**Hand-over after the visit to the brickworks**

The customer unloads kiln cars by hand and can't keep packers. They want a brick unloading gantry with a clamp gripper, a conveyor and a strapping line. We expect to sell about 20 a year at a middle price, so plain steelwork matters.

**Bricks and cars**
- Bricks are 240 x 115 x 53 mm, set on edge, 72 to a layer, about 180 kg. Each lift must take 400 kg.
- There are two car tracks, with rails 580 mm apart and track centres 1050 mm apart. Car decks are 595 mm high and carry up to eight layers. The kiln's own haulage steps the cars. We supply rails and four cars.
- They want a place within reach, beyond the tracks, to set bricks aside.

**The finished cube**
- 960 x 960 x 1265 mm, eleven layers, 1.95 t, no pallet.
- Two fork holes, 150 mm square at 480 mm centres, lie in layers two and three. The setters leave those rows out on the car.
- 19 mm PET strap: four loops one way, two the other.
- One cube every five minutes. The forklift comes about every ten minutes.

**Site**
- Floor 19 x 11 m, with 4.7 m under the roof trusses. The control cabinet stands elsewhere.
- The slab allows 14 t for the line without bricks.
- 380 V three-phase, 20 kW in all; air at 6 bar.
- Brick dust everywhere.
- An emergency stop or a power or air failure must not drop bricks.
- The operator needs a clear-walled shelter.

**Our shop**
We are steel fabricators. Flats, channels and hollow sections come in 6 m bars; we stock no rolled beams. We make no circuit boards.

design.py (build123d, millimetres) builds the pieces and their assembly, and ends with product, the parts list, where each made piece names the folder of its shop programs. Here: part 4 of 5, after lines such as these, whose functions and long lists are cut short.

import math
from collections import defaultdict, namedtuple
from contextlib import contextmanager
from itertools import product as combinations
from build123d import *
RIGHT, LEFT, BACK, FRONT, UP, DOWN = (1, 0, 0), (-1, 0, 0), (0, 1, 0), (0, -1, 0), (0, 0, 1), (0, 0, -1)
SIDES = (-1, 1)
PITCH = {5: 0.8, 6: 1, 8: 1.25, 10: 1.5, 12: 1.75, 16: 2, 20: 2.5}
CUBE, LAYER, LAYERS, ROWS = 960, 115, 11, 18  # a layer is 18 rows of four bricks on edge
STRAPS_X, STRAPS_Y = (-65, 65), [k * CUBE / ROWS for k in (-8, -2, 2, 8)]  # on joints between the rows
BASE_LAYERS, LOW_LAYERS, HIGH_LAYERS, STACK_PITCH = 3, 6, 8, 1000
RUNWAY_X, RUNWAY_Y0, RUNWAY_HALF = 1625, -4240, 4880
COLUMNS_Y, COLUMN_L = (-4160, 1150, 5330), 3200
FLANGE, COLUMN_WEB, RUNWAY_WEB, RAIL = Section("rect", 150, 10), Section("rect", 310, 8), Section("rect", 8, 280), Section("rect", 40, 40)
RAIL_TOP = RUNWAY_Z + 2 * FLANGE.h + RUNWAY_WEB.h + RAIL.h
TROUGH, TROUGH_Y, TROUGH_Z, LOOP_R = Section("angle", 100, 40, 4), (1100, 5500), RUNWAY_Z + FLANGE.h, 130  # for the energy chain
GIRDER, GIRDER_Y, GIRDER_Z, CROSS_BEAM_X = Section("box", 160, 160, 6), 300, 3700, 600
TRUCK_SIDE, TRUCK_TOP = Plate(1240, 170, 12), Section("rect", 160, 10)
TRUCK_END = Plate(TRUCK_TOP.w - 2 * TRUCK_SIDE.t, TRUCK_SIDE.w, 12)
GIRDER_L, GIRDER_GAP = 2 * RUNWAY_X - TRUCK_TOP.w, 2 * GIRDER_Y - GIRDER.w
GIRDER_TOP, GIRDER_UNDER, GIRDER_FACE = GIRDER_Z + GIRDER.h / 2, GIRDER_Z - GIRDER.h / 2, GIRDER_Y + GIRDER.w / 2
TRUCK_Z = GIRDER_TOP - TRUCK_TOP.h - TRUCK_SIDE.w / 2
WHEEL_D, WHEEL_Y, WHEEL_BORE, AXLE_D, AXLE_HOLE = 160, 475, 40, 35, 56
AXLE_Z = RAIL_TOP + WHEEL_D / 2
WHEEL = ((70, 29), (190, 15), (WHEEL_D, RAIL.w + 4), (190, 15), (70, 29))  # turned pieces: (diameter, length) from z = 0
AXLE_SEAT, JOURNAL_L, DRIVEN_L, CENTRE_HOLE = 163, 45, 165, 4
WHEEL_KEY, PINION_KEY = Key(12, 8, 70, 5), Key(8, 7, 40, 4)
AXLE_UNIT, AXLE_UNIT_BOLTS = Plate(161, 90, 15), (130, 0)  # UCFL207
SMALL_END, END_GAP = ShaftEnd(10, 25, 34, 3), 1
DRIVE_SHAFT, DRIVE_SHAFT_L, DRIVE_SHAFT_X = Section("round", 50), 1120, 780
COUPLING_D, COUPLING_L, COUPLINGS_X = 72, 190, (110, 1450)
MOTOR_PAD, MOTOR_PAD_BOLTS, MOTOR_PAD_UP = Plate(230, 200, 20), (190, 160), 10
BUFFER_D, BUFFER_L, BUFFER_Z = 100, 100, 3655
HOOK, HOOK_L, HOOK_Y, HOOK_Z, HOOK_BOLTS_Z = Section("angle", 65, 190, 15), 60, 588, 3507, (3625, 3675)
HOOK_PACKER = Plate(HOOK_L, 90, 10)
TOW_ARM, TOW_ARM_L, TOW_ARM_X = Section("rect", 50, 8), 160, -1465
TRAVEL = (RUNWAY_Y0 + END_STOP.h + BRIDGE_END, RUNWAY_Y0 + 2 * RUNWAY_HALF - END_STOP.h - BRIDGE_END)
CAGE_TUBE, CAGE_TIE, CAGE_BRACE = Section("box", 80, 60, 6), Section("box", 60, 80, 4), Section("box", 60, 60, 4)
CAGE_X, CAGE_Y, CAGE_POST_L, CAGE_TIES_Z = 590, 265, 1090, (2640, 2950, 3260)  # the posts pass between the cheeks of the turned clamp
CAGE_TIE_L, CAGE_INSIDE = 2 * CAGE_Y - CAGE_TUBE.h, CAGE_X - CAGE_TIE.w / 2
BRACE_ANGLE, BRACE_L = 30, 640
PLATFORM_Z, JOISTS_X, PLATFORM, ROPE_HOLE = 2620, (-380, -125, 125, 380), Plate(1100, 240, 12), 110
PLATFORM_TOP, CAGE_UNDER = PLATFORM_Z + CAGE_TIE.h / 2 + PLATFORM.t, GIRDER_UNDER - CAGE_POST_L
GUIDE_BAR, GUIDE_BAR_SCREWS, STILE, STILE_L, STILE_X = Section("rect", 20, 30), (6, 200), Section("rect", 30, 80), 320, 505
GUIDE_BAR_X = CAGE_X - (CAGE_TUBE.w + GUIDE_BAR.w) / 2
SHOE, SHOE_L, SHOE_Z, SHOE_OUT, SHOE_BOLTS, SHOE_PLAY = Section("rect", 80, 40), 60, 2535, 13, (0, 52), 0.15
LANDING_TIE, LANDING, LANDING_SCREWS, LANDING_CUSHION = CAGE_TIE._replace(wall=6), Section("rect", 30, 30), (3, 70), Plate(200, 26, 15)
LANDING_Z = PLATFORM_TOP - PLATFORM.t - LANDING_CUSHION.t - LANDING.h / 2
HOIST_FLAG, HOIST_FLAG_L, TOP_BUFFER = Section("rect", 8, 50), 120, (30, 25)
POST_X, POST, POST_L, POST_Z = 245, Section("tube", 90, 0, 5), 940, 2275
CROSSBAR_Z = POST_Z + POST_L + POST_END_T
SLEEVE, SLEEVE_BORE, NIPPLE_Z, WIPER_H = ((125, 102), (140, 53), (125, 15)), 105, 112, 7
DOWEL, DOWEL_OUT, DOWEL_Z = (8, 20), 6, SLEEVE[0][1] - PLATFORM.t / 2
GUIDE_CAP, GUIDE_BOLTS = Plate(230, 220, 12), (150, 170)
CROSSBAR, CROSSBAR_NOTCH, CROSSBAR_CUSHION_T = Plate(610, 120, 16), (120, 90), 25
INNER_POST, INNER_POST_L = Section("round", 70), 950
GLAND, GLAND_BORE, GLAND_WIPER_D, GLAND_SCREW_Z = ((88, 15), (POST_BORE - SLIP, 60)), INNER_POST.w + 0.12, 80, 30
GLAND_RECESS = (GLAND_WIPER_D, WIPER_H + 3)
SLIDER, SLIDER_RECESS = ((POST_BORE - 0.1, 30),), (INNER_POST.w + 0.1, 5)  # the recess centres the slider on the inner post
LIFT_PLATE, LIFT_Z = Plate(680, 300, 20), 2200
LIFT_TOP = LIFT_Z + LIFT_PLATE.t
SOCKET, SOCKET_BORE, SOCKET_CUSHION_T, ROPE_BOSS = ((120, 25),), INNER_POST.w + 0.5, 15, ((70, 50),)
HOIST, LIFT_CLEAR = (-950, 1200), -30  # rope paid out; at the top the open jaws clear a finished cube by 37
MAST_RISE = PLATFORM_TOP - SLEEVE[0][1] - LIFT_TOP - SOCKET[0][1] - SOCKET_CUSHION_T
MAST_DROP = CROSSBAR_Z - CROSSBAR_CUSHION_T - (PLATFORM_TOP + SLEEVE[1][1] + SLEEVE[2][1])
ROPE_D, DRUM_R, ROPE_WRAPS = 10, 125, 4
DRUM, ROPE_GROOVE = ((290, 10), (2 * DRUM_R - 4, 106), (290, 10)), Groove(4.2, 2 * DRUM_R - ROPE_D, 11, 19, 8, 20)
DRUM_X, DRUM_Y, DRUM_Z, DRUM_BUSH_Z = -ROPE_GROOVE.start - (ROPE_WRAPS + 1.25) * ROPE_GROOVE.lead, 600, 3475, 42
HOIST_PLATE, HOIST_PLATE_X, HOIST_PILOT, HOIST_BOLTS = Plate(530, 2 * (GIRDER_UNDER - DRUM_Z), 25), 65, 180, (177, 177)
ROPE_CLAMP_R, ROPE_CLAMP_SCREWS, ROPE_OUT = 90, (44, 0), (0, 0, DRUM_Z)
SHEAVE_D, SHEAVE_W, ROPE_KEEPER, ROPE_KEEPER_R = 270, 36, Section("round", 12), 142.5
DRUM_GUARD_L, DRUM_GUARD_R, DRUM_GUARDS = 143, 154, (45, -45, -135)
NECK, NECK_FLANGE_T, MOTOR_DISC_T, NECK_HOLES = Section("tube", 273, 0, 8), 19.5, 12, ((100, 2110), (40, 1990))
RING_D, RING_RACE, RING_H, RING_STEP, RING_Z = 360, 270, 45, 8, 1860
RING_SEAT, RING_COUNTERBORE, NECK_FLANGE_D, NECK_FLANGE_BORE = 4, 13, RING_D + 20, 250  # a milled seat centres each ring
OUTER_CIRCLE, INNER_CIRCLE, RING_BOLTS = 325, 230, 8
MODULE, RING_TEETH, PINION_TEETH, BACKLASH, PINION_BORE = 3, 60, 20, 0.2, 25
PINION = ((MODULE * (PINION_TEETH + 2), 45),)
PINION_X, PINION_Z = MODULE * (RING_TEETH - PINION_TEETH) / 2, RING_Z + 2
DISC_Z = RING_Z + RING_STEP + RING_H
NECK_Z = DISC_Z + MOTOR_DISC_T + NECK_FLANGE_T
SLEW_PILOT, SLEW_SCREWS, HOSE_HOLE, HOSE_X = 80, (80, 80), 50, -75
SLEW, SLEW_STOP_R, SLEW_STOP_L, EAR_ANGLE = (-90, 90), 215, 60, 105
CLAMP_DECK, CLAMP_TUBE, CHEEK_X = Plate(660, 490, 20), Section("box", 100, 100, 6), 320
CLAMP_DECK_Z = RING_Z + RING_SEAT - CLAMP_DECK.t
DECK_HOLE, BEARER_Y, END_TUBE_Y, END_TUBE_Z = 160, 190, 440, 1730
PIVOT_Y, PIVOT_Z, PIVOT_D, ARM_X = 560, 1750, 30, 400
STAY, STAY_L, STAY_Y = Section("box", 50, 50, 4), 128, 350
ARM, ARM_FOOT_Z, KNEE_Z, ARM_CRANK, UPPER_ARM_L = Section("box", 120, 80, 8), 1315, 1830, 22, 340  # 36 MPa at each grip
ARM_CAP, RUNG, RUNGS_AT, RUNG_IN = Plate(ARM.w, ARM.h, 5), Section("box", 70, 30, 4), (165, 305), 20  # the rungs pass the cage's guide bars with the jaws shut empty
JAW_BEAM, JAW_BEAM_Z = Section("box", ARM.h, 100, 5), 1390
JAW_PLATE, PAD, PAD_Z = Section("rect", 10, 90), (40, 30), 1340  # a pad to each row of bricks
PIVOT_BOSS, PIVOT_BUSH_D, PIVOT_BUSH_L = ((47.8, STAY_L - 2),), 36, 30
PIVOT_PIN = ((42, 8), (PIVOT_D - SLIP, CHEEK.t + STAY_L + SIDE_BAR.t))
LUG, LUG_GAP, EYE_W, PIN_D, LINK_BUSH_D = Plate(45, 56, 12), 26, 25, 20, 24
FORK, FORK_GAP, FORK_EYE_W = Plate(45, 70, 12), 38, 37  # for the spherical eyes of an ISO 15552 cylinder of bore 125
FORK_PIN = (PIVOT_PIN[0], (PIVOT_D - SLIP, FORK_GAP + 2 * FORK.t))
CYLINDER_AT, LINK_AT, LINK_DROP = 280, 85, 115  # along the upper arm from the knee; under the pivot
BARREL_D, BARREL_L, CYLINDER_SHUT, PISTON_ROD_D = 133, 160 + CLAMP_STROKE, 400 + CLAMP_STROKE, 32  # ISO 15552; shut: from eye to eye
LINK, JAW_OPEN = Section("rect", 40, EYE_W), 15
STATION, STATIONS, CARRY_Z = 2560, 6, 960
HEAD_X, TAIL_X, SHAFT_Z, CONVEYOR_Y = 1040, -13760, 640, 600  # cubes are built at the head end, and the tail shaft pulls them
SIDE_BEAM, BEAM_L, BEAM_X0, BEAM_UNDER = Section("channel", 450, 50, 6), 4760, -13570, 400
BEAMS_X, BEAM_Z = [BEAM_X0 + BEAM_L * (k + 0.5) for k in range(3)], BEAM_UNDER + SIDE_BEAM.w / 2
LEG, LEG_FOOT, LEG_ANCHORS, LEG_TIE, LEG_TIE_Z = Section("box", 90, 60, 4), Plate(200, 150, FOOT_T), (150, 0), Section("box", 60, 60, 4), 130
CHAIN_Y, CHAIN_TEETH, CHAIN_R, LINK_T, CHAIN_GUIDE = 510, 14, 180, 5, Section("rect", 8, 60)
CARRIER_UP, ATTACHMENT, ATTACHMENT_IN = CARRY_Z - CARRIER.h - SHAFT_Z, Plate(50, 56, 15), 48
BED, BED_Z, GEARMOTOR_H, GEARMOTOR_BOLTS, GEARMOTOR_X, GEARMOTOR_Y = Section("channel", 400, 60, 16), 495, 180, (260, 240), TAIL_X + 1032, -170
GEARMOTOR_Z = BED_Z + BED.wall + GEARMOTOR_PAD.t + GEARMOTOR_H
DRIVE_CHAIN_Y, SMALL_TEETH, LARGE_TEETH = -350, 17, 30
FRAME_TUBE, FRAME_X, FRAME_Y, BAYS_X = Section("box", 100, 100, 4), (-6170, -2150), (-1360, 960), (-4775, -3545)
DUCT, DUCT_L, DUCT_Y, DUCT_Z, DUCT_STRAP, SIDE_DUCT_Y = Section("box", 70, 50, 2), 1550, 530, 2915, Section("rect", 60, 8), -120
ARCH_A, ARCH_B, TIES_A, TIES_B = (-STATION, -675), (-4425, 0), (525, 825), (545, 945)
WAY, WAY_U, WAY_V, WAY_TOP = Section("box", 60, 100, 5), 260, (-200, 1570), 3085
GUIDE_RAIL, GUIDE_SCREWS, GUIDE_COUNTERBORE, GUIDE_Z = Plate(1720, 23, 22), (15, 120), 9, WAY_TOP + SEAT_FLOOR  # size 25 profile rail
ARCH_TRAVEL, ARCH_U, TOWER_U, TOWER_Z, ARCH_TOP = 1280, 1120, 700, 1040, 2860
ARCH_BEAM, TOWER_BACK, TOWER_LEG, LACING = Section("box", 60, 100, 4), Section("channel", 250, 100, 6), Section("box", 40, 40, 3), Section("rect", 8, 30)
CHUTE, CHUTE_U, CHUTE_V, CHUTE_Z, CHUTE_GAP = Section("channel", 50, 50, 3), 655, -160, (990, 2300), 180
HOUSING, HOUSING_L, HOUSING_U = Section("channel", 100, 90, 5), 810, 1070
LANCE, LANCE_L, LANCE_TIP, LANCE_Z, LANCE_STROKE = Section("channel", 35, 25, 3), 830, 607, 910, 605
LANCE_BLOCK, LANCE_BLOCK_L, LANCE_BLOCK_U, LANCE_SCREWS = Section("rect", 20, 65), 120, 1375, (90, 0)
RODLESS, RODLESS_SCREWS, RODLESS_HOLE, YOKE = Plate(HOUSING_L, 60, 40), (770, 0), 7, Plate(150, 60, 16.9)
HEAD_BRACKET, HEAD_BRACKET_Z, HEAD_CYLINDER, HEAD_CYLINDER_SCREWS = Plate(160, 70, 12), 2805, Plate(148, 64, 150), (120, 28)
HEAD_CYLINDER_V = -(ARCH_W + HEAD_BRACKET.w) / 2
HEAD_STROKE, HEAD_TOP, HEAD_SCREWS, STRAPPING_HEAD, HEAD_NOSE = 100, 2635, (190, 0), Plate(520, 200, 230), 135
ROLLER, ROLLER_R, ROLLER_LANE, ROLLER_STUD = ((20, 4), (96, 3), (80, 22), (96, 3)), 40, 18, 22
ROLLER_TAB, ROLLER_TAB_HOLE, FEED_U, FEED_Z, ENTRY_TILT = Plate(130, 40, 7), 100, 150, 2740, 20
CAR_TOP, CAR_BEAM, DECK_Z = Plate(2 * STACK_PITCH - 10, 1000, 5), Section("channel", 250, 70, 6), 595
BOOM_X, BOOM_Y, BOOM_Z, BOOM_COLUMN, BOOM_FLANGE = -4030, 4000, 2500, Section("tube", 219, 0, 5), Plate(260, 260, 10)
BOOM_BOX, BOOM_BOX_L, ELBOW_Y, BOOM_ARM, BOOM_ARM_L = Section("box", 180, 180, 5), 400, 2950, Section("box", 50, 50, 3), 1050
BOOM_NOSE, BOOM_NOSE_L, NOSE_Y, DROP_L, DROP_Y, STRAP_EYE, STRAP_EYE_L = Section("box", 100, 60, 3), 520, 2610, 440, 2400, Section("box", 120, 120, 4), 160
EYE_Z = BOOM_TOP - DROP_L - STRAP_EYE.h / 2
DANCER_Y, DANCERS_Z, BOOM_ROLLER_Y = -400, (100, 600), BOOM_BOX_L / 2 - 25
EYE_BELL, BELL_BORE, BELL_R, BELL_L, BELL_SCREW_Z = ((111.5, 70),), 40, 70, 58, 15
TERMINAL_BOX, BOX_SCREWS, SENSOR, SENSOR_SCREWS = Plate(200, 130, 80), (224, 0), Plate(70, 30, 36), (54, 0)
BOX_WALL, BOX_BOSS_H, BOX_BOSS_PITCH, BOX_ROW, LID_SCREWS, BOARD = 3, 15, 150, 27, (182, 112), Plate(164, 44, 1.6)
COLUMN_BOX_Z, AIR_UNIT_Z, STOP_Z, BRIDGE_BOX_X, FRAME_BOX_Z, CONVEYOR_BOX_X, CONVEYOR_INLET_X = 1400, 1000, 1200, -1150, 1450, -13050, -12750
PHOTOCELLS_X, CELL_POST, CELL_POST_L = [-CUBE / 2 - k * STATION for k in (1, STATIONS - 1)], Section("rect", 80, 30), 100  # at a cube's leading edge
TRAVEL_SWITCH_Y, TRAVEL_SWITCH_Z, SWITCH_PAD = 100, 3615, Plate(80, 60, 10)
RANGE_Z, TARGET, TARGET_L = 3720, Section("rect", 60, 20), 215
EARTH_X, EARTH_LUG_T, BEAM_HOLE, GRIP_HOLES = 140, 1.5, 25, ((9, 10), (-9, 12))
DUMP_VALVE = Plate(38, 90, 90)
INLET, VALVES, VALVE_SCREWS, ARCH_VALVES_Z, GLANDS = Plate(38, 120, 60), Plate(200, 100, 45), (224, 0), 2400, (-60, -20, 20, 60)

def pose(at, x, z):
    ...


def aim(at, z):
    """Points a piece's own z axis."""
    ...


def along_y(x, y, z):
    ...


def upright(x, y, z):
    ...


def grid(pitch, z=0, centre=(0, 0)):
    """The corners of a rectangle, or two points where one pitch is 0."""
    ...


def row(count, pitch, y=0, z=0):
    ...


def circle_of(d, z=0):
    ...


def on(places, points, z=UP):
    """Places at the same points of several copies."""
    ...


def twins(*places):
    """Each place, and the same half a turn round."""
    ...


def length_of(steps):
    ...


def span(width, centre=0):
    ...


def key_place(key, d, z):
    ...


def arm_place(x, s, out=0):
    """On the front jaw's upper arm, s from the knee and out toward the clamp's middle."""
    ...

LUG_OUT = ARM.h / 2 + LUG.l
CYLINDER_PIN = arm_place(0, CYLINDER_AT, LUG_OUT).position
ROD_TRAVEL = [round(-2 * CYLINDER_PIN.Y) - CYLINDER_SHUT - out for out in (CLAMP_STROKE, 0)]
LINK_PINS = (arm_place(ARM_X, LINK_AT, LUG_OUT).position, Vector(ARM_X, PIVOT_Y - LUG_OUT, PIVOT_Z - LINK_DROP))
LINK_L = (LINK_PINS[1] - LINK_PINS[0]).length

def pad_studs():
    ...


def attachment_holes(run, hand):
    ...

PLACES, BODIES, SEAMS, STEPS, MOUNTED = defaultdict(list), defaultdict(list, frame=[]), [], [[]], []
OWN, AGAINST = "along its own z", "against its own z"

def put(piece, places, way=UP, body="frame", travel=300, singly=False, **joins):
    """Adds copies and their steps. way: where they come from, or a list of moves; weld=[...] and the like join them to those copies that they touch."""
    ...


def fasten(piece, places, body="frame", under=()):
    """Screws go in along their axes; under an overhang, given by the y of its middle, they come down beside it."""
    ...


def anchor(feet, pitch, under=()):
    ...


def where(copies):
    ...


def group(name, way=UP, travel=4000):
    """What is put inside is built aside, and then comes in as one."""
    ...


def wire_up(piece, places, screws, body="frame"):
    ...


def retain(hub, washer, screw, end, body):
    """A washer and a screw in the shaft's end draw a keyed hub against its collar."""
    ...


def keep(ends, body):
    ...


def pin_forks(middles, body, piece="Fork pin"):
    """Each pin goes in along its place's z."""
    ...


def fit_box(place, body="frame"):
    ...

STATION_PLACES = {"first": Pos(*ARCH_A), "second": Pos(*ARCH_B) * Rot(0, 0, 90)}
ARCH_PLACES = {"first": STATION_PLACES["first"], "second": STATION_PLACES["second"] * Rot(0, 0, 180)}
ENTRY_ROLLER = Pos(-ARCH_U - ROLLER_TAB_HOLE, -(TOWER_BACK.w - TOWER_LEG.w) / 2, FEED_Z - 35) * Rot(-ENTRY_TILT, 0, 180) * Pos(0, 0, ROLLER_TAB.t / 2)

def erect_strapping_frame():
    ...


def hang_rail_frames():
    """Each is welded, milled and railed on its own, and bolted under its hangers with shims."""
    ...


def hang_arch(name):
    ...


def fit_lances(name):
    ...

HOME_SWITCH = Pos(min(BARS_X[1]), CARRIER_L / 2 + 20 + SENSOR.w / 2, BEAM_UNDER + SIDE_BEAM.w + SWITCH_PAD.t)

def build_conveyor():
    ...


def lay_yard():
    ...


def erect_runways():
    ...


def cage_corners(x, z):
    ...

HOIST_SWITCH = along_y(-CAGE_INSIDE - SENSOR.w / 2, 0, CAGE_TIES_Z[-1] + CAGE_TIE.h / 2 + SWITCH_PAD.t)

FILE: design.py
def weld_bridge():
    girders = put("Front girder", [Pos(0, -GIRDER_Y, GIRDER_Z)], UP, "bridge") + put("Rear girder", [Pos(0, GIRDER_Y, GIRDER_Z)], UP, "bridge")
    put("Cross beam", twins(along_y(CROSS_BEAM_X, 0, GIRDER_Z)), UP, "bridge", weld=girders)
    inner = put("Truck side", twins(aim((GIRDER_L / 2, 0, TRUCK_Z), RIGHT)), OWN, "bridge", weld=girders)
    ends = put("Truck end", twins(*(aim((side * RUNWAY_X, TRUCK_END.t - TRUCK_SIDE.l / 2, TRUCK_Z), FRONT) for side in SIDES)), UP, "bridge", weld=inner)
    outer = put("Truck side", twins(aim((GIRDER_L / 2 + TRUCK_TOP.w - TRUCK_SIDE.t, 0, TRUCK_Z), RIGHT)), OWN, "bridge", weld=ends)
    put("Truck top", twins(along_y(RUNWAY_X, 0, GIRDER_TOP - TRUCK_TOP.h / 2)), UP, "bridge", weld=inner + outer)
    put("Motor pad", [aim((0, -GIRDER_FACE, AXLE_Z + MOTOR_PAD_UP), FRONT)], FRONT, "bridge", weld=girders)
    cheeks = put("Sheave cheek", [SHEAVE_PLACE * Pos(0, 0, x) for x in (-FORK_GAP / 2 - FORK.t, FORK_GAP / 2)], DOWN, "bridge", weld=girders)
    put("Rope keeper", [Pos(0, DRUM_R, DRUM_Z + ROPE_KEEPER_R), Pos(0, DRUM_R - ROPE_KEEPER_R, DRUM_Z)], FRONT, "bridge", 100, weld=cheeks)
    plate = put("Hoist plate", [aim((HOIST_PLATE_X, DRUM_Y, DRUM_Z), RIGHT)], DOWN, "bridge", weld=girders)
    put("Drum guard", [Pos(HOIST_PLATE_X - DRUM_GUARD_L / 2, DRUM_Y, DRUM_Z) * Rot(turn, 0, 0) * Pos(0, DRUM_GUARD_R) for turn in DRUM_GUARDS], LEFT, "bridge", 100, weld=plate)
    put("Tow arm", [upright(TOW_ARM_X, GIRDER_FACE + TOW_ARM.h / 2, GIRDER_UNDER)], BACK, "bridge", weld=girders)
    posts = put("Cage post", [place * upright(0, 0, CAGE_POST_L / 2) for place in cage_corners(CAGE_X, CAGE_UNDER)], DOWN, "bridge", weld=girders)
    lean = math.radians(BRACE_ANGLE)
    brace = (CAGE_X + CAGE_TUBE.w / 2 + BRACE_L / 2 * math.sin(lean), GIRDER_UNDER - BRACE_L / 2 * math.cos(lean))
    put("Cage brace", [place * Rot(0, BRACE_ANGLE - 90, 0) for place in cage_corners(*brace)], FRONT, "bridge", 150, weld=girders + posts)
    put("Landing tie", twins(along_y(-CAGE_X, 0, CAGE_TIES_Z[0])), RIGHT, "bridge", 150, weld=posts)
    ties = put("Cage tie", twins(*(along_y(CAGE_X, 0, z) for z in CAGE_TIES_Z[1:])), RIGHT, "bridge", 150, weld=posts)
    put("Switch pad", [HOIST_SWITCH * Pos(0, 0, -SWITCH_PAD.t)], LEFT, "bridge", 150, weld=ties)


def fit_platform():
    bars = put("Guide bar", [place * upright(0, 0, CAGE_POST_L / 2) for place in cage_corners(GUIDE_BAR_X, CAGE_UNDER)], DOWN, "bridge", CAGE_POST_L + 50)
    fasten("Countersunk screw M8x30", on(where(bars), row(*GUIDE_BAR_SCREWS, -GUIDE_BAR.w / 2), FRONT), "bridge")
    put("Top buffer", on(cage_corners(STILE_X, GIRDER_UNDER), [(0, 0, 0)], DOWN), OWN, "bridge", 50)
    low, high = (cage_corners(STILE_X, SHOE_Z + z) for z in (0, SHOE.h + STILE_L))
    with group("platform", DOWN, 600):
        rails = put("Cage rail", twins(Pos(0, CAGE_Y, PLATFORM_Z)), UP, "platform")
        joists = put("Cage tie", [along_y(x, 0, PLATFORM_Z) for x in JOISTS_X], UP, "platform", weld=rails)
        plate = put("Platform plate", [Pos(0, 0, PLATFORM_TOP - PLATFORM.t)], UP, "platform", weld=joists)
        put("Hoist flag", [upright(HOIST_FLAG.w - PLATFORM.l / 2, 0, PLATFORM_TOP + HOIST_FLAG_L / 2)], UP, "platform", weld=plate)
        put("Platform stile", [place * upright(0, 0, SHOE.h + STILE_L / 2) for place in low], UP, "platform", weld=rails)
        for places, way in ((low, DOWN), (high, UP)):
            put("Guide shoe", [place * Pos(SHOE_OUT, 0, SHOE.h / 2) for place in places], way, "platform")
        fasten("Bolt M10x55", on(low, grid(SHOE_BOLTS), DOWN) + on(high, grid(SHOE_BOLTS, SHOE.h)), "platform")
    landings = twins(along_y(LANDING.w / 2 - CAGE_INSIDE, 0, LANDING_Z))
    for k, landing in enumerate(landings):
        with group(f"landing {k + 1}", DOWN, 200):
            ledge = put("Landing ledge", [landing], UP, "bridge")
            put("Landing cushion", [landing * Pos(0, 0, LANDING.h / 2)], UP, "bridge", glue=ledge)
    fasten("Countersunk screw M8x40", on(landings, row(*LANDING_SCREWS, -LANDING.w / 2), FRONT), "bridge")


def fit_travel_drive():
    def axle_bearing(place, body, axle):
        with group(f"axle bearing {len(PLACES['Axle bearing housing']) + 1}", tuple(round(c) for c in place.z_axis.direction), 60):
            put("Axle bearing housing", [place], UP, "bridge")
            insert = put("Axle bearing insert", [place * Pos(0, 0, (AXLE_SEAT - TRUCK_TOP.w) / 2)], OWN, body, clamp=axle)
        fasten("Bolt M12x30", on([place], grid(AXLE_UNIT_BOLTS, AXLE_UNIT.t)), "bridge")
        return insert

    hubs = [(aim((side * RUNWAY_X, end * WHEEL_Y, AXLE_Z), (-side, 0, 0)), body) for end, bodies in zip(SIDES, (["drive wheels"] * 2, ["left idler", "right idler"])) for side, body in zip(SIDES, bodies)]
    inserts = [axle_bearing(hub * Pos(0, 0, TRUCK_TOP.w / 2), body, []) for hub, body in hubs]
    motor = Pos(0, -WHEEL_Y, AXLE_Z)
    with group("cross shaft", FRONT, 400):
        put("Travel gearmotor", [motor], UP, "bridge")
        output = put("Travel gearmotor output", [motor], RIGHT, "drive wheels")
        couplings = put("Shaft coupling", [motor * place for place in twins(aim((COUPLINGS_X[0], 0, 0), RIGHT))], OWN, "drive wheels", clamp=output)
        shafts = [put("Drive shaft", [motor * Pos(side * DRIVE_SHAFT_X, 0)], (side, 0, 0), "drive wheels", clamp=couplings)[0] for side in SIDES]
        couplings = put("Shaft coupling", [motor * place for place in twins(aim((COUPLINGS_X[1], 0, 0), LEFT))], AGAINST, "drive wheels", clamp=shafts)
    fasten("Bolt M12x30", on(PLACES["Motor pad"], grid(MOTOR_PAD_BOLTS, MOTOR_PAD.t + 15)), "bridge")
    for k, ((hub, body), insert) in enumerate(zip(hubs, inserts)):
        outward = (math.copysign(1, hub.position.X), 0, 0)
        put("Wheel spacer", [hub * Pos(0, 0, length_of(WHEEL) / 2)], outward, body)
        put("Travel wheel" if hub.position.X < 0 else "Plain travel wheel", [hub * Rot(180, 0, 0) * Pos(0, 0, -length_of(WHEEL) / 2)], DOWN, body)
        with group(f"axle {k + 1}", outward, 400):
            axle = put("Drive axle" if body == "drive wheels" else "Idler axle", [hub * Pos(0, 0, -JOURNAL_L - AXLE_SEAT / 2)], UP, body, clamp=insert + couplings)
            put("Key 12x8", [hub * key_place(WHEEL_KEY, WHEEL_BORE, 0)], OWN, body, press=axle)
        put("Wheel spacer", [hub * Pos(0, 0, -AXLE_SEAT / 2)], outward, body, 100)
        axle_bearing(hub * Rot(180, 0, 0) * Pos(0, 0, TRUCK_TOP.w / 2), body, axle)
    put("Buffer", twins(*(aim((side * RUNWAY_X, -TRUCK_SIDE.l / 2, BUFFER_Z), FRONT) for side in SIDES)), OWN, "bridge")
    wire_up("Limit switch", [aim((-GIRDER_L / 2, end * TRAVEL_SWITCH_Y, TRAVEL_SWITCH_Z), RIGHT) for end in SIDES] + [HOIST_SWITCH], SENSOR_SCREWS, "bridge")
    wire_up("Range sensor", [pose((-GIRDER_L / 2 - TRUCK_TOP.w, TRAVEL_SWITCH_Y, RANGE_Z), BACK, LEFT)], SENSOR_SCREWS, "bridge")
    fit_box(aim((BRIDGE_BOX_X, GIRDER_FACE, GIRDER_Z), BACK), "bridge")


def posts_at(z):
    return [Pos(side * POST_X, 0, z) for side in SIDES]


DRUM_PLACE, SHEAVE_PLACE = aim((DRUM_X, DRUM_Y, DRUM_Z), RIGHT), aim((0, DRUM_R, DRUM_Z), RIGHT)


def fit_mast_and_hoist():
    sleeve_z, cap_z = PLATFORM_TOP - SLEEVE[0][1], PLATFORM_TOP + SLEEVE[1][1]
    sleeves = []
    for k, place in enumerate(posts_at(sleeve_z)):
        with group(f"guide sleeve {k + 1}", travel=300):
            sleeves += put("Guide sleeve", [place], UP, "platform")
            put("Dowel", on([place], [(0, -SLEEVE[0][0] / 2 - DOWEL_OUT, DOWEL_Z)], BACK), FRONT, "platform", 30, press=sleeves)
    mouths = on(posts_at(sleeve_z), [(0, 0, 0)]) + on(posts_at(sleeve_z), [(0, 0, length_of(SLEEVE))], DOWN)
    put("Guide bush", on(mouths, [(0, 0, WIPER_H)]), AGAINST, "platform", press=sleeves)
    put("Post wiper", mouths, AGAINST, "platform", press=sleeves)
    put("Grease nipple", on(posts_at(sleeve_z), [(0, SLEEVE[1][0] / 2, NIPPLE_Z)], BACK), OWN, "platform", 30)
    put("Guide cap", posts_at(cap_z), UP, "platform")
    fasten("Bolt M12x80", on(posts_at(cap_z), grid(GUIDE_BOLTS, GUIDE_CAP.t)), "platform")
    for k, post in enumerate(posts_at(0)):
        with group(f"mast post {k + 1}", DOWN, 1000):
            tube = put("Mast post", [post * upright(0, 0, POST_Z + POST_L / 2)], UP, "mast")
            put("Mast post end", [post * Pos(0, 0, POST_Z + POST_L)], UP, "mast", weld=tube)
            with group(f"inner post {k + 1}", DOWN, 1100):
                put("Inner post", [post * upright(0, 0, LIFT_TOP + INNER_POST_L / 2)], UP, "lift")
                slider = put("Post slider", [post * Pos(0, 0, LIFT_TOP + INNER_POST_L - SLIDER_RECESS[1])], UP, "lift")
                fasten("Bolt M16x45", on(where(slider), [(0, 0, length_of(SLIDER))]), "lift")
            gland = put("Post gland", [post * Pos(0, 0, POST_Z - GLAND[0][1])], DOWN, "mast")
            put("Inner post wiper", on(where(gland), [(0, 0, GLAND_RECESS[1] - WIPER_H)]), DOWN, "mast", press=gland)
            fasten("Set screw M8x8", [post * aim((0, side * POST.w / 2, POST_Z + GLAND_SCREW_Z), (0, side, 0)) for side in SIDES], "mast")
    with group("crossbar", [[0, 0, 30], [0, -700, 0]]):
        crossbar = put("Mast crossbar", [Pos(0, 0, CROSSBAR_Z)], UP, "mast")
        put("Crossbar cushion", posts_at(CROSSBAR_Z - CROSSBAR_CUSHION_T), DOWN, "mast", glue=crossbar)
    fasten("Bolt M16x35", posts_at(CROSSBAR_Z + CROSSBAR.t), "mast")
    servo = aim((HOIST_PLATE_X + HOIST_PLATE.t, DRUM_Y, DRUM_Z), RIGHT)
    with group("hoist drive", RIGHT, 200):
        put("Hoist servo", [servo], UP, "bridge")
        output = put("Hoist servo output", [DRUM_PLACE * Pos(0, 0, DRUM_BUSH_Z)], LEFT, "drum")
    fasten("Bolt M16x50", on([servo], grid(HOIST_BOLTS, -HOIST_PLATE.t), DOWN), "bridge")
    with group("drum", LEFT, 150):
        drum = put("Rope drum", [DRUM_PLACE], UP, "drum")
        put("Locking bush", where(output), LEFT, "drum", clamp=drum + output)
    clamp = DRUM_PLACE * aim((0, ROPE_CLAMP_R, 0), DOWN)
    put("Rope clamp", [clamp], LEFT, "drum", 100)
    fasten("Bolt M10x30", on([clamp], grid(ROPE_CLAMP_SCREWS, 16)), "drum")
    with group("sheave", [[0, 0, -290], [0, 300, 0]]):
        put("Sheave sleeve", [SHEAVE_PLACE], UP, "bridge")
        put("Rope sheave", [SHEAVE_PLACE], RIGHT, "sheave")
    pin_forks([SHEAVE_PLACE], "bridge", "Load pin")


def clevis(place, body, arms, piece="Clevis lug", gap=LUG_GAP):
    """Two lugs about a pin; the place's z points away from the arm, its y along the pin."""
    lugs = [place * pose((0, y, 0), UP, BACK) for y in (-gap / 2 - LUG.t, gap / 2)]
    put(piece, lugs, tuple(round(c, 4) for c in place.z_axis.direction), body, 100, weld=arms)

def weld_jaw(turn, body):
    xs, side = span(2 * ARM_X), Rot(0, 0, turn)
    outward = (0, 1 if turn else -1, 0)
    lower = put("Lower jaw arm", [side * upright(x, -PIVOT_Y, (ARM_FOOT_Z + KNEE_Z) / 2) for x in xs], UP, body)
    beam = put("Jaw beam", [side * Pos(0, -PIVOT_Y, JAW_BEAM_Z)], outward, body, weld=lower)
    upper = put("Upper jaw arm", [side * arm_place(x, UPPER_ARM_L / 2) for x in xs], UP, body, weld=lower)
    put("Jaw rung", [side * arm_place(0, s, RUNG_IN) * Rot(0, 0, 90) for s in RUNGS_AT], outward, body, weld=upper)
    put("Arm cap", [side * arm_place(x, UPPER_ARM_L) * aim((0, 0, 0), RIGHT) for x in xs], UP, body, weld=upper)
    plate = put("Jaw plate", [side * Pos(0, -PIVOT_Y + (ARM.h + JAW_PLATE.w) / 2, ARM_FOOT_Z + JAW_PLATE.h / 2)], DOWN, body, weld=lower + beam)
    for x in xs:
        clevis(side * arm_place(x, CYLINDER_AT, LUG_OUT), body, upper, "Cylinder lug", FORK_GAP)
    if turn:
        clevis(pose(LINK_PINS[1], UP, FRONT), body, lower)
    else:
        clevis(arm_place(ARM_X, LINK_AT, LUG_OUT), body, upper)
    length = length_of(PIVOT_BOSS)
    bosses = put("Pivot boss", [side * aim((x - length / 2, -PIVOT_Y, PIVOT_Z), RIGHT) for x in xs], OWN, body, 150, weld=lower)
    put("Pivot bush", on(where(bosses), [(0, 0, length - PIVOT_BUSH_L)]) + on(where(bosses), [(0, 0, PIVOT_BUSH_L)], DOWN), OWN, body, 60, press=bosses)
    put("Jaw pad", on(where(plate), pad_studs(), BACK), OWN, body, 30)


def pin_link(point, body):
    pin = aim(point, RIGHT)
    put("Shoulder screw", [pin * Pos(0, 0, LUG_GAP / 2 + LUG.t)], OWN, body, 100)
    put("Nut M16", [pin * aim((0, 0, -LUG_GAP / 2 - LUG.t), DOWN)], OWN, body, 23)


def build_clamp():
    tubes = put("Clamp bearer", twins(Pos(0, BEARER_Y, CLAMP_DECK_Z - CLAMP_TUBE.h / 2)), UP, "clamp") + put("Clamp end tube", twins(Pos(0, END_TUBE_Y, END_TUBE_Z)), UP, "clamp")
    cheeks = put("Clamp cheek", twins(aim((CHEEK_X, 0, PIVOT_Z), RIGHT)), OWN, "clamp", weld=tubes)
    deck = put("Clamp deck", [Pos(0, 0, CLAMP_DECK_Z)], UP, "clamp", weld=tubes + cheeks)
    put("Slew stop", [upright(0, SLEW_STOP_R, RING_Z + RING_SEAT + SLEW_STOP_L / 2)], UP, "clamp", weld=deck)
    stays = put("Clamp stay", twins(*(Pos(ARM_X, side * STAY_Y, PIVOT_Z) for side in SIDES)), UP, "clamp", weld=cheeks)
    put("Clamp side bar", twins(aim((ARM_X + STAY_L / 2, 0, PIVOT_Z), RIGHT)), OWN, "clamp", weld=stays)
    wire_up("Valve terminal", [Pos(0, -END_TUBE_Y, END_TUBE_Z + CLAMP_TUBE.h / 2)], VALVE_SCREWS, "clamp")
    with group("front jaw", FRONT, 500):
        weld_jaw(0, "front jaw")
    along = (LINK_PINS[1] - LINK_PINS[0]).normalized()
    with group("link", tuple(along), 1200):
        link = put("Jaw link", [pose((LINK_PINS[0] + LINK_PINS[1]) / 2, along, RIGHT)], UP, "jaw link")
        put("Link bush", on(where(link), grid((LINK_L, 0), -LINK.h / 2)), OWN, "jaw link", 40, press=link)
    with group("rear jaw", BACK, 500):
        weld_jaw(180, "rear jaw")
    pivots = twins(*(aim((CHEEK_X, side * PIVOT_Y, PIVOT_Z), LEFT) for side in SIDES))
    put("Pivot pin", on(pivots, [(0, 0, -length_of(PIVOT_PIN))]), AGAINST, "clamp", 200)
    keep(pivots, "clamp")
    ends = [[(x, end * abs(CYLINDER_PIN.Y), CYLINDER_PIN.Z) for x in span(2 * ARM_X)] for end in SIDES]
    for hand, front, rear in zip(("left", "right"), *ends):
        with group(hand + " clamp cylinder", [[0, 0, -85], [front[0], 0, 0]]):
            put("Clamp cylinder", [aim(rear, FRONT)], UP, hand + " barrel")
            put("Clamp cylinder rod", [aim(front, BACK)], FRONT, hand + " rod")
    for jaw, eyes, link_pin in zip(("front jaw", "rear jaw"), ends, LINK_PINS):
        pin_forks([aim(eye, way) for eye, way in zip(eyes, (RIGHT, LEFT))], jaw)
        pin_link(link_pin, jaw)


def build_slew():
    pinion = Pos(PINION_X, 0, PINION_Z)
    with group("neck", travel=400):
        plate = put("Lifting plate", [Pos(0, 0, LIFT_Z)], UP, "lift")
        sockets = put("Post socket", posts_at(LIFT_TOP), UP, "lift", weld=plate)
        put("Rope boss", [Pos(0, 0, LIFT_TOP)], UP, "lift", weld=plate)
        neck = put("Neck", [pose((0, 0, (LIFT_Z + NECK_Z) / 2), UP, LEFT)], DOWN, "lift", weld=plate)
        put("Neck flange", [aim((0, 0, NECK_Z), DOWN)], DOWN, "lift", weld=neck)
        put("Neck grommet", [Pos(HOSE_X, 0, LIFT_TOP)], UP, "lift", press=plate)
        put("Socket cushion", posts_at(LIFT_TOP + length_of(SOCKET)), UP, "lift", glue=sockets)
        with group("slew drive", DOWN, 400):
            put("Slew servo", [Pos(PINION_X, 0, DISC_Z + MOTOR_DISC_T)], UP, "lift")
            output = put("Slew servo output", [pinion], DOWN, "slew pinion")
            put("Key 8x7", [pinion * key_place(PINION_KEY, PINION_BORE, length_of(PINION) / 2)], OWN, "slew pinion", press=output)
            put("Slew pinion", [pinion], DOWN, "slew pinion")
            retain(pinion, "Small end washer", "Screw M10x25", SMALL_END, "slew pinion")
            put("Slew motor disc", [aim((0, 0, DISC_Z + MOTOR_DISC_T), DOWN)], DOWN, "lift")
            fasten("Screw M6x20", on([Pos(PINION_X, 0, DISC_Z)], grid(SLEW_SCREWS), DOWN), "lift")
        with group("slewing ring", DOWN, 400):
            put("Slewing gear ring", [Pos(0, 0, RING_Z)], UP, "clamp")
            put("Slewing outer ring", [Pos(0, 0, RING_Z + RING_STEP)], UP, "lift")
        fasten("Screw M12x60", on([Pos()], circle_of(OUTER_CIRCLE, RING_Z + RING_STEP + RING_COUNTERBORE), DOWN), "lift")
    fasten("Bolt M12x40", on([Pos()], circle_of(INNER_CIRCLE, CLAMP_DECK_Z), DOWN), "clamp")
    put("Rope terminal", [Pos(0, 0, LIFT_TOP + length_of(ROPE_BOSS))], UP, "lift")


def lay_out():
    erect_strapping_frame()
    hang_rail_frames()
    for name in ARCH_PLACES:
        hang_arch(name)
    fit_box(upright(FRAME_X[1], FRAME_Y[1] + FRAME_TUBE.h / 2, FRAME_BOX_Z))
    for piece, y in zip(("Stop button", "Supply inlet"), FRAME_Y):
        wire_up(piece, [upright(FRAME_X[1], y + FRAME_TUBE.h / 2, STOP_Z)], SENSOR_SCREWS)
    wire_up("Dump valve", [upright(FRAME_X[1], FRAME_Y[1] + FRAME_TUBE.h / 2, AIR_UNIT_Z)], SENSOR_SCREWS)
    with group("conveyor", LEFT, 8000):
        feet = build_conveyor()
    anchor(feet, LEG_ANCHORS, under=[0])
    for name in ARCH_PLACES:
        fit_lances(name)
    erect_runways()
    lay_yard()
    put("Brick layer", [Pos(0, 0, CARRY_Z + BASE_LAYERS * LAYER)], UP, "clamp")
    with group("bridge", travel=2500):
        weld_bridge()
        fit_platform()
        fit_travel_drive()
        fit_mast_and_hoist()
        with group("gripper", DOWN, 300):
            build_clamp()
            build_slew()
        put("Bolt M16x45", on(posts_at(LIFT_Z), [(0, 0, 0)], DOWN), [[0, 0, -50], [0, 200, 0], [0, 0, 150], [0, 700, 0]], "lift")
    hooks = [pose((side * RUNWAY_X - TRUCK_TOP.w / 2 - HOOK_PACKER.t - HOOK.wall, end * HOOK_Y, HOOK_Z), FRONT, UP) for side in SIDES for end in SIDES]
    put("Hook packer", on(hooks, [(0, HOOK.wall, sum(HOOK_BOLTS_Z) / 2 - HOOK_Z)], BACK), LEFT, "bridge", 100)
    put("Rail hook", hooks, LEFT, "bridge", 100)
    fasten("Bolt M12x40", on(hooks, [(0, 0, z - HOOK_Z) for z in HOOK_BOLTS_Z], FRONT), "bridge")


BOUNDS = {}


def copies(piece, shape):
    box = shape.bounding_box()
    for k, place in enumerate(PLACES[piece]):
        corners = [tuple((place * Pos(*corner)).position) for corner in combinations(*zip(box.min, box.max))]
        BOUNDS[f"{piece}-{k + 1}"] = [(min(values), max(values)) for values in zip(*corners)]
    return [place * shape for place in PLACES[piece]]


def joins():
    """Each listed seam between two copies that meet over a face."""
    found = {}
    for firsts, seconds, kind in SEAMS:
        for a, b in combinations(firsts, seconds):
            laps = sorted(min(p[1], q[1]) - max(p[0], q[0]) for p, q in zip(BOUNDS[a], BOUNDS[b]))
            if a != b and laps[0] > -0.5 and laps[1] > 2:
                found[frozenset((a, b))] = [a, b, kind]
    return list(found.values())


# ---------------------------------------------------------------- Joints


def joint(name, kind, on_body, moves, at, axis, limits=None, **more):
    return {"name": name, "type": kind, "on": on_body, "moves": moves, "at": list(at), "axis": list(axis), **({"range": list(limits)} if limits else {}), **more}


def joints():
    pin_y, pin_z, clear = abs(CYLINDER_PIN.Y), CYLINDER_PIN.Z, {"hoist": LIFT_CLEAR}
    found = [
        joint("travel", "slide", "frame", "bridge", (0, 0, RAIL_TOP), BACK, TRAVEL, after={"hoist": HOIST[0]}, lifts_off=True),  # it rests on its rails, and its hooks catch after 8 mm
        joint("drive wheels", "hinge", "bridge", "drive wheels", (0, -WHEEL_Y, AXLE_Z), RIGHT),
        joint("hoist", "cord", "bridge", "lift", ROPE_OUT, DOWN, HOIST, after={"travel": -3200}),  # it hangs on the rope, and the mast keeps it from swinging
        joint("drum", "hinge", "bridge", "drum", (0, DRUM_Y, DRUM_Z), RIGHT),
        joint("sheave", "hinge", "bridge", "sheave", SHEAVE_PLACE.position, RIGHT),
        joint("platform", "slide", "bridge", "platform", (GUIDE_BAR_X, CAGE_Y, PLATFORM_TOP), DOWN, (HOIST[0] + MAST_RISE, 0)),
        joint("mast", "slide", "platform", "mast", (0, 0, PLATFORM_TOP), DOWN, (-MAST_RISE, MAST_DROP)),
        joint("slew", "hinge", "lift", "clamp", (0, 0, RING_Z), UP, SLEW, after=clear),  # it turns below the cage, and rises into it at 0 or at either end
        joint("slew pinion", "hinge", "lift", "slew pinion", (PINION_X, 0, PINION_Z), UP),
        joint("jaws", "hinge", "clamp", "front jaw", (0, -PIVOT_Y, PIVOT_Z), LEFT, (0, JAW_OPEN)),  # at 0 the pads touch; the cylinders' last 47 mm would close them 60 more
        joint("rear jaw", "hinge", "clamp", "rear jaw", (0, PIVOT_Y, PIVOT_Z), RIGHT),
        joint("jaw link", "hinge", "front jaw", "jaw link", LINK_PINS[0], RIGHT),
        joint("conveyor", "hinge", "frame", "tail shaft", (TAIL_X, 0, SHAFT_Z), FRONT),
        joint("head shaft", "hinge", "frame", "head shaft", (HEAD_X, 0, SHAFT_Z), FRONT),
        joint("conveyor motor", "hinge", "frame", "conveyor motor", (GEARMOTOR_X, DRIVE_CHAIN_Y, GEARMOTOR_Z), FRONT),
        joint("carriers", "slide", "frame", "carriers", (-STATION, -CHAIN_Y, SHAFT_Z + CHAIN_R), LEFT, (-STATION, STATION), lifts_off=True),  # the upper run rests on its track; one index of the endless chain
    ]
    for side, hand in zip(SIDES, ("left", "right")):
        found += [
            joint(hand + " idler", "hinge", "bridge", hand + " idler", (side * RUNWAY_X, WHEEL_Y, AXLE_Z), RIGHT),
            joint(hand + " barrel", "hinge", "rear jaw", hand + " barrel", (side * ARM_X, pin_y, pin_z), RIGHT),
            joint(hand + " rod", "slide", hand + " barrel", hand + " rod", (side * ARM_X, 0, pin_z), BACK, ROD_TRAVEL),
        ]
    for name, place in ARCH_PLACES.items():
        station, arch = STATION_PLACES[name], name + " arch"
        found += [
            joint(arch, "slide", "frame", arch, (station * Pos(0, 0, GUIDE_Z)).position, [round(c) for c in station.y_axis.direction], (0, ARCH_TRAVEL)),
            joint(name + " head", "slide", arch, name + " head", (place * Pos(0, CHUTE_V, HEAD_TOP)).position, DOWN, (0, HEAD_STROKE)),
        ]
        for side, hand in zip(SIDES, ("left", "right")):
            lance = f"{name} {hand} lance"
            found.append(joint(lance, "slide", arch, lance, (place * Pos(side * LANCE_BLOCK_U, CHUTE_V, LANCE_Z + LANCE_BLOCK.h)).position, [round(-side * c) for c in place.x_axis.direction], (0, LANCE_STROKE)))
    return found


def drive(name, piece, output, copy, rated, peak, speed, brake=False):
    return {"joint": name, "by": [f"{piece}-{copy}", f"{output}-{copy}"], "rated": rated, "peak": peak, "speed": speed, "brake": brake}


def drives():
    found = [
        drive("travel", "Travel gearmotor", "Travel gearmotor output", 1, 2600, 5000, 1000, True),  # 225 N m on 160 wheels, which grip up to 1350 N: ramps of 0.6 m/s2
        drive("hoist", "Hoist servo", "Hoist servo output", 1, 12000, 24000, 390, True),  # 1620 N m on a 250 drum
        drive("slew", "Slew servo", "Slew servo output", 1, 300, 700, 45, True),  # 110 N m x 60/20
        drive("jaws", "Clamp cylinder", "Clamp cylinder rod", 1, 4100, 4500, 15),  # two cylinders of 7.4 kN on 307 levers
        drive("conveyor", "Conveyor gearmotor", "Conveyor gearmotor output", 1, 3200, 5000, 64, True),  # 1900 N m x 30/17; 0.2 m/s; six cubes ask 2000
    ]
    for k, name in enumerate(ARCH_PLACES):
        found += [
            drive(name + " arch", "Traverse axis", "Traverse slider", k + 1, 1300, 3500, 200, True),
            drive(name + " head", "Head cylinder", "Head cylinder rod", k + 1, 900, 980, 200),
            *(drive(f"{name} {hand} lance", "Lance cylinder", "Lance cylinder yoke", 2 * k + j + 1, 250, 290, 500) for j, hand in enumerate(("left", "right"))),
        ]
    return found


def arches_at(strap):
    """Where both arches stand to lay that strap."""
    return {"first arch": STRAPS_Y[strap] - ARCH_A[1] - CHUTE_V, "second arch": ARCH_B[0] + CHUTE_V + 2 * STATION + STRAPS_X[strap]}


# ---------------------------------------------------------------- Cables, hoses, rope and strap


def cable(d, *way, finish="#a8a8a8 plastic", bend=0):
    """way: a body's name, then the corners that it carries, and so on; corners are rounded to bend, or to 3.5 diameters."""
    corners = []
    for item in way:
        if isinstance(item, str):
            body = item
        else:
            corners.append((body, Vector(item)))
    runs = [b - a for (_, a), (_, b) in zip(corners, corners[1:])]
    points = [(*corners[0], runs[0])]
    for (body, corner), before, after in zip(corners[1:], runs, runs[1:]):
        turn = math.tan(math.radians(before.get_angle(after) / 2))
        reach = min(bend * turn or 3.5 * d * max(1, turn), 0.48 * before.length, 0.48 * after.length)
        points += [(body, corner - before.normalized() * reach, before), (body, corner + after.normalized() * reach, after)]
    points.append((*corners[-1], runs[-1]))
    return {"d": d, "finish": finish, "through": [[body, [round(c, 1) for c in at], [round(c, 3) for c in run.normalized()]] for body, at, run in points]}


def rope():
    """From its clamp through the drum's flange, round the drum, over the sheave and down to the lifting plate."""
    outside, top = DRUM_PLACE.position.X - ROPE_D / 2 + 1, DRUM_Z + DRUM_R
    way = [["drum", [outside, DRUM_Y, DRUM_Z + ROPE_CLAMP_R - 20], UP], ["drum", [outside + ROPE_D, DRUM_Y, top + 2], RIGHT]]
    for k in reversed(range(8 * ROPE_WRAPS)):
        s, c = round(math.sin(k * math.tau / 8), 3), round(math.cos(k * math.tau / 8), 3)
        way.append(["drum", [-k * ROPE_GROOVE.lead / 8, DRUM_Y + DRUM_R * s, DRUM_Z + DRUM_R * c], [0, -c, s]])
    slant = round(math.sqrt(0.5), 3)
    way += [["sheave", [0, DRUM_R, top], FRONT], ["sheave", [0, DRUM_R * (1 - slant), DRUM_Z + DRUM_R * slant], [0, -slant, -slant]]]
    way += [["bridge", ROPE_OUT, DOWN], ["lift", [0, 0, LIFT_TOP + length_of(ROPE_BOSS) + 90], DOWN]]
    return {"d": ROPE_D, "finish": "steel", "through": way}


def gantry_cables():
    mouth, depth = TERMINAL_BOX.w / 2 + 20, TERMINAL_BOX.t / 2
    column_y, box_y, box_side = COLUMNS_Y[1] + COLUMN_WEB.h / 2 + depth, GIRDER_FACE + depth, BRIDGE_BOX_X + TERMINAL_BOX.l / 2
    face, under, valves_z = GIRDER_FACE + 14, GIRDER_UNDER - 45, END_TUBE_Z + CLAMP_TUBE.h / 2 + VALVES.t
    slew_x, air_x = (HOSE_X + x for x, _ in GRIP_HOLES)

    def hanging(x, z):
        return "bridge", (box_side, face, z), (x, face, z), (x, face, under), (x, 190, under), (x, 190, 3400), "platform", (x, 190, 2560), "lift"

    found = [rope()]
    for k, (d, gland) in enumerate(zip((16, 14, 10, 12), GLANDS)):  # hoist, travel, slew, air and bus
        x, riser, lane, low = gland - RUNWAY_X, 190 + 18 * k - RUNWAY_X, FLANGE.w / 2 + 20 * (k + 1) - RUNWAY_X, TROUGH_Z + 10
        y, high = 900 + 20 * k, low + 2 * LOOP_R
        feed = cable(d, "frame", (x, column_y, COLUMN_BOX_Z + mouth), (x, column_y, 2750), (x, 1290, 2900), (riser, 1290, 3050), (riser, y, 3100), (lane, y, low), (lane, 2900, low))
        back = cable(d, "frame", (lane, 2900, high), "bridge", (lane, 900, high), (TOW_ARM_X, box_y, high), (BRIDGE_BOX_X + gland, box_y, high), (BRIDGE_BOX_X + gland, box_y, GIRDER_Z - mouth))
        found.append({**feed, "through": [*feed["through"], ["frame", [lane, 2900 + LOOP_R, low + LOOP_R], UP], *back["through"]]})
    found += [
        cable(16, "bridge", (box_side, face, 3755), (449, face, 3755), (449, face, DRUM_Z), (449, DRUM_Y - 108, DRUM_Z)),  # hoist
        cable(14, "bridge", (box_side, face, 3660), (-390, face, 3660), (-390, face, under - 20), (-390, -205, under - 20), (-390, -205, 3660), (0, -205, 3660), (0, -205, 3835), (0, 112 - WHEEL_Y, 3835)),  # travel
        cable(10, *hanging(-52, 3720), (slew_x, 0, 2300), (slew_x, 0, 2099), (2, 0, 2099)),  # slew
        cable(12, *hanging(-68, 3680), (air_x, 0, 2300), (air_x, 0, 2070), (HOSE_X / 2, 0, 1975),
              "clamp", (HOSE_X / 2, 0, 1700), (HOSE_X / 2, -300, 1700), (HOSE_X / 2, -300, valves_z - 20), (HOSE_X / 2, VALVES.w / 2 - END_TUBE_Y, valves_z - 20)),  # clamp valves
        cable(12, "frame", (-RUNWAY_X, column_y + 30, AIR_UNIT_Z), (-RUNWAY_X, 1320, AIR_UNIT_Z), (FRAME_X[1] + 150, 1320, AIR_UNIT_Z), (FRAME_X[1] + 150, 1060, AIR_UNIT_Z), (FRAME_X[1] + DUMP_VALVE.w / 2, 1060, AIR_UNIT_Z)),  # air to the arches
        cable(5, "bridge", (box_side - TERMINAL_BOX.l, face, 3750), (-1500, face, 3750), (-1500, face, 3790), (-1725, face, 3790), (-1725, 30, 3790), (-1725, 30, RANGE_Z), (-1725, TRAVEL_SWITCH_Y - 19, RANGE_Z)),  # range sensor
        cable(12, "frame", (GLANDS[3] - RUNWAY_X, column_y, AIR_UNIT_Z + 70), (GLANDS[3] - RUNWAY_X, column_y, COLUMN_BOX_Z - mouth)),  # from the air unit
        cable(6, "frame", (-RUNWAY_X, COLUMNS_Y[0] + 20, STOP_Z + 35), (-RUNWAY_X, COLUMNS_Y[0] + 20, 3200), (-RUNWAY_X, 900, 3200), (-RUNWAY_X - 190, 1020, 3200), (-RUNWAY_X - 190, 1260, 3200),
              (-RUNWAY_X - 88, 1260, 3100), (-RUNWAY_X - 88, column_y, 2900), (-RUNWAY_X - 88, column_y, COLUMN_BOX_Z + TERMINAL_BOX.w / 2)),  # stop button
        cable(5, "bridge", (box_side, face, 3643), (-680, face, 3643), (-680, face, 3330), (-680, 0, 3330), (-CAGE_INSIDE - SENSOR.w, 0, 3330)),  # upper limit
        cable(5, "bridge", (box_side, face, 3700), (-100, face, 3700), (-100, face, DRUM_Z), (-100, DRUM_R, DRUM_Z), (FORK_GAP / 2 + FORK.t - length_of(FORK_PIN), DRUM_R, DRUM_Z)),  # load pin
    ]
    for side, hand in zip(SIDES, ("left", "right")):
        y, x = side * TRAVEL_SWITCH_Y, BRIDGE_BOX_X - 200 + 10 * side
        found.append(cable(5, "bridge", (SENSOR.t - GIRDER_L / 2, y, TRAVEL_SWITCH_Z - 5), (x, y, TRAVEL_SWITCH_Z - 5), (x, face, TRAVEL_SWITCH_Z - 5), (x, face, 3660), (box_side - TERMINAL_BOX.l, face, 3660)))  # travel limits
        for x, port in ((80, BARREL_L + 30), (55, 70)):  # both ports of a clamp cylinder
            y = -CYLINDER_PIN.Y - port
            found.append(cable(10, "clamp", (side * x, -410, valves_z), (side * x, -410, 1872), (side * 360, -200, 1885), hand + " barrel", (side * ARM_X, y, 1900), (side * ARM_X, y, CYLINDER_PIN.Z - BARREL_D / 2 - 16)))
    return found


def strapper_cables():
    x, y, top = FRAME_X[1], FRAME_Y[1] + FRAME_TUBE.h / 2 + 25, FRAME_BOX_Z + TERMINAL_BOX.l / 2
    motor_v, inside, valves = WAY_V[1] - 135, TOWER_U + 28, span(VALVES.l, ARCH_VALVES_Z)
    found = [
        cable(10, "frame", (x - 15, y, top), (x - 15, y, 2940), (x - 170, y, 2940), (x - 170, ARCH_A[1] + motor_v, 2940), (ARCH_A[0] + 132, ARCH_A[1] + motor_v, 2940)),  # traverse motors
        cable(10, "frame", (x - 30, y, top), (x - 30, y, 3050), (ARCH_B[0] - motor_v, y, 3050), (ARCH_B[0] - motor_v, y, 2962), (ARCH_B[0] - motor_v, 132, 2962)),
        cable(6, "frame", (x, FRAME_Y[0] + 75, STOP_Z + 19), (x, FRAME_Y[0] + 75, 3120), (x + 70, -1100, 3160), (x + 70, 800, 3160), (x + 70, y, 3000), (x + 40, y, 2800), (x + 40, y, top)),  # stop button
        cable(12, "frame", (x - DUMP_VALVE.w / 2, y + 25, AIR_UNIT_Z), (x - 140, y + 25, AIR_UNIT_Z), (x - 140, y + 25, 1220), (x - 50, y + 25, 1290), (x - 50, y + 25, top - TERMINAL_BOX.l)),  # air from the dump valve
        cable(5, "frame", (x + 35, y + 45, AIR_UNIT_Z + DUMP_VALVE.l / 2), (x + 35, y + 45, top - TERMINAL_BOX.l)),  # its solenoids
    ]
    feeds = {
        "first": [(x + 10, y, top), (x + 10, y, 2700), (x + 90, y, DUCT_Z), (x + 90, 860, DUCT_Z), (x, 740, DUCT_Z), (x, -1020, DUCT_Z), (x + 250, -1020, DUCT_Z)],
        "second": [(x - 48, y, top), (x - 48, y, 3080), (-6340, y, 3080), (-6340, DUCT_Y, DUCT_Z), (-4620, DUCT_Y, DUCT_Z)],
    }
    for name, station in STATION_PLACES.items():
        arch, chute = name + " arch", CHUTE_V if name == "first" else -CHUTE_V

        def at(*points):
            return [(station * Pos(*point)).position for point in points]

        over = ARCH_TOP - ARCH_BEAM.h / 2
        found += [
            cable(14, "frame", *feeds[name], arch, *at((inside, 0, 2960), (inside, 0, valves[1]))),  # power, bus and air
            cable(10, arch, *at((inside, 20, valves[1]), (inside, 20, over), (450, 20, over), (450, 20, 2700)), name + " head", *at((400, chute, 2500), (STRAPPING_HEAD.l / 2, chute, 2500))),  # head
            cable(8, arch, *at((inside, -20, valves[1]), (inside, -20, over), (0, -20, over), (0, -20, 2700), (0, math.copysign(HEAD_CYLINDER_V + HEAD_CYLINDER.w / 2, chute), 2700))),  # twin hoses
        ]
        for side, route in ((1, [(inside, 0, valves[0])]), (-1, [(inside, 40, valves[1]), (inside, 40, over), (-inside, 40, over)])):
            port, under = side * (HOUSING_U + HOUSING_L / 2 - 12), TOWER_Z - HOUSING.wall - RODLESS.t  # the hoses stay within the foot beams' length
            z, low = under + RODLESS.t / 2, under - 70
            found.append(cable(8, arch, *at(*route, (side * inside, route[0][1], z), (port, chute * 0.55, z), (port, chute * 0.55, low), (port, chute, low), (port, chute, under))))
    return found


def strap(name, coil):
    """From the accumulator over the boom's rollers, through the eye, and round the arch's rollers into the head."""
    side, r, place = math.copysign(1, coil[0] - BOOM_X), ROLLER_R + 2, ARCH_PLACES[name]
    lane, rear, front = BOOM_X + side * (BOOM_BOX.w / 2 - BOOM_BOX.wall - ROLLER_LANE), BOOM_Y + BOOM_ROLLER_Y, ELBOW_Y - BOOM_ROLLER_Y
    eye = [(BOOM_X + side * 8, y, EYE_Z) for y in span(-STRAP_EYE_L + BELL_L, DROP_Y)]
    on_arch = [ENTRY_ROLLER * Pos(r, r, ROLLER_LANE), Pos(-FEED_U + 2, CHUTE_V, FEED_Z + 2), Pos(-FEED_U + 2, CHUTE_V, HEAD_TOP)]
    entry, feed, head = [(place * point).position for point in on_arch]
    return cable(3, "frame", (coil[0], coil[1] + DANCER_Y - 62, DECK_Z + DANCERS_Z[0]), (lane, rear + r, BOOM_Z + r), (lane, front - r / 2, BOOM_Z + r), *eye,
                 name + " arch", entry, feed, name + " head", head, finish="green plastic", bend=r)


def box_cables():
    found, level = [], BOX_BOSS_H + 10
    for k, box in enumerate(PLACES["Terminal box"]):
        body = "bridge" if f"Terminal box-{k + 1}" in BODIES["bridge"] else "frame"
        for x, ends in ((GLANDS[1], (BOX_WALL - TERMINAL_BOX.w / 2, -BOX_ROW - 21)), *((x, (21 - BOX_ROW, BOX_ROW + 8)) for x in (-45, -37))):
            found.append(cable(4, body, *[(box * Pos(x, y, level)).position for y in ends]))
        found.append(cable(5, body, *[(box * Pos(*at)).position for at in ((EARTH_X, 22, 3), (EARTH_X, 55, 4), (TERMINAL_BOX.l / 2, 55, 4))], finish="green plastic"))  # earth
    for inlet in PLACES["Supply inlet"]:
        box = min(PLACES["Terminal box"], key=lambda place: (place.position - inlet.position).length)
        way = (box.inverse() * inlet).position.normalized()
        ends = [place * Pos(side * way.X * size.l / 2, side * way.Y * size.w / 2, level) for place, size, side in ((inlet, INLET, -1), (box, TERMINAL_BOX, 1))]
        found += [cable(12, "frame", *[(end * Pos(0, 0, 13 * k)).position for end in ends]) for k in range(3)]
    return found


def conveyor_cables():
    y, top = CONVEYOR_Y + TERMINAL_BOX.t / 2, BEAM_UNDER + SIDE_BEAM.w + SENSOR.t / 2
    found = [cable(16, "frame", (CONVEYOR_BOX_X, CONVEYOR_Y, BEAM_Z), (CONVEYOR_BOX_X, GEARMOTOR_Y + 280, BEAM_Z), (GEARMOTOR_X - 150, GEARMOTOR_Y + 280, GEARMOTOR_Z))]
    sensors = [*((x, CONVEYOR_Y - 10, top + CELL_POST_L) for x in PHOTOCELLS_X), tuple((HOME_SWITCH * Pos(0, SENSOR.w / 2, SENSOR.t / 2)).position)]
    for (x, back, level), gland in zip(sorted(sensors), (*GLANDS[:2], GLANDS[-1])):
        over = BEAM_Z + 200 + gland / 2
        found.append(cable(5, "frame", (x, back, level), (x, y, level), (x, y, over), (CONVEYOR_BOX_X + gland, y, over), (CONVEYOR_BOX_X + gland, y, BEAM_Z + TERMINAL_BOX.w / 2 + 20)))
    return found


# ---------------------------------------------------------------- Pieces

S235, S355, C45, CRMO, BRONZE = "mild steel S235", "structural steel S355", "steel C45", "alloy steel 42CrMo4", "phosphor bronze"
WEAR_STEEL = "wear steel 450 HB"
BLUE, WHITE, ORANGE, YELLOW = "#2456c4 paint", "white paint", "#d9492a paint", "#b8961a paint"
LIGHT, GREY, DARK, BLACK, ZINC, CHROME = "#b4b4b4 paint", "#8c8c8c paint", "#4a4a4a paint", "blackened steel", "zinc steel", "hard chrome"
TRAVEL_DRIVE = "servo motor 3 kW 380 V with helical-bevel gearbox 25:1, 225 N m at the output, brake 4 N m, absolute encoder"
HOIST_DRIVE = "servo motor 5.5 kW 380 V with planetary gearbox 50:1, 1620 N m at the output, brake 50 N m, multi-turn encoder"
SLEW_DRIVE = "servo motor 750 W with planetary gearbox 50:1, 110 N m at the output, brake 3 N m, absolute encoder"
CONVEYOR_DRIVE = "planetary geared motor 4 kW 380 V, 77:1, 1900 N m and 40 kN across the output, brake 40 N m, absolute encoder"
TRAVERSE_DRIVE = "ball screw linear actuator 80 x 1300, lead 10, servo motor 750 W, brake 3 N m, absolute encoder"
CLAMP_DRIVE = "air cylinder ISO 15552, bore 125, stroke 200, with maintenance-free spherical eyes, reed switches and pilot check valves"
HEAD_DRIVE = "guided air cylinder, bore 50, stroke 100, with reed switches and pilot check valves"
LANCE_DRIVE = "rodless air cylinder with ball guide, 25 N m, bore 25, stroke 605, with reed switches"
SLEWING_RING = "slewing ring bearing 360, four-point, sealed, inner gear module 3 with 60 teeth"
CONVEYOR_CHAIN = "conveyor chain ISO 1977 M80, pitch 80, rollers 50, 384 links, with tapped attachments on one side"


def made(folder, material, finish):
    return {"folder": folder, "material": material, "finish": finish}


def bought(name, finish, grams, threads=(), material="steel"):
    return {"bought": name, "finish": finish, "material": material, "grams": grams, "threads": list(threads)}


def load(name, kilos, finish="#5e5e5e paint", material="fired clay"):
    return {**bought(name, finish, 1000 * kilos, material=material), "prop": True}


def tapped(d, depth, points, along=UP):
    return [{"male": False, "d": d, "pitch": PITCH[d], "from": list(point), "to": list(Vector(point) + Vector(along) * depth)} for point in points]


def stud(d, z, length):
    return [{"male": True, "d": d, "pitch": PITCH[d], "from": [0, 0, z], "to": [0, 0, z - length]}]


def centre_thread(end):
    return tapped(end.thread, end.depth, [(0, 0, END_GAP)])


def attachments(run, hand):
    return tapped(10, ATTACHMENT.t, attachment_holes(run, hand), (0, -run, 0))


PIECES = {
    "Column foot": made("column_foot", S235, BLUE),
    "Column web": made("column_web", S235, BLUE),
    "Column flange": made("column_flange", S235, BLUE),
    "Column cap": made("column_cap", S235, BLUE),
    "Front runway flange": made("front_runway_flange", S235, BLUE),
    "Rear runway flange": made("rear_runway_flange", S235, BLUE),
    "Runway web": made("runway_web", S235, BLUE),
    "Top runway flange": made("top_runway_flange", S235, BLUE),
    "Runway rail": made("runway_rail", S355, BLUE),
    "End stop": made("end_stop", S355, BLUE),
    "Limit flag": made("limit_flag", S235, BLUE),
    "Range target": made("range_target", S235, BLUE),
    "Front cable tray": made("front_cable_tray", S235, GREY),
    "Rear cable tray": made("rear_cable_tray", S235, GREY),
    "Chain trough": made("chain_trough", S235, BLUE),
    "Front girder": made("front_girder", S355, WHITE),
    "Rear girder": made("rear_girder", S355, WHITE),
    "Cross beam": made("cross_beam", S355, WHITE),
    "Truck side": made("truck_side", S355, WHITE),
    "Truck top": made("truck_top", S355, WHITE),
    "Truck end": made("truck_end", S355, WHITE),
    "Rail hook": made("rail_hook", S355, WHITE),
    "Hook packer": made("hook_packer", S235, WHITE),
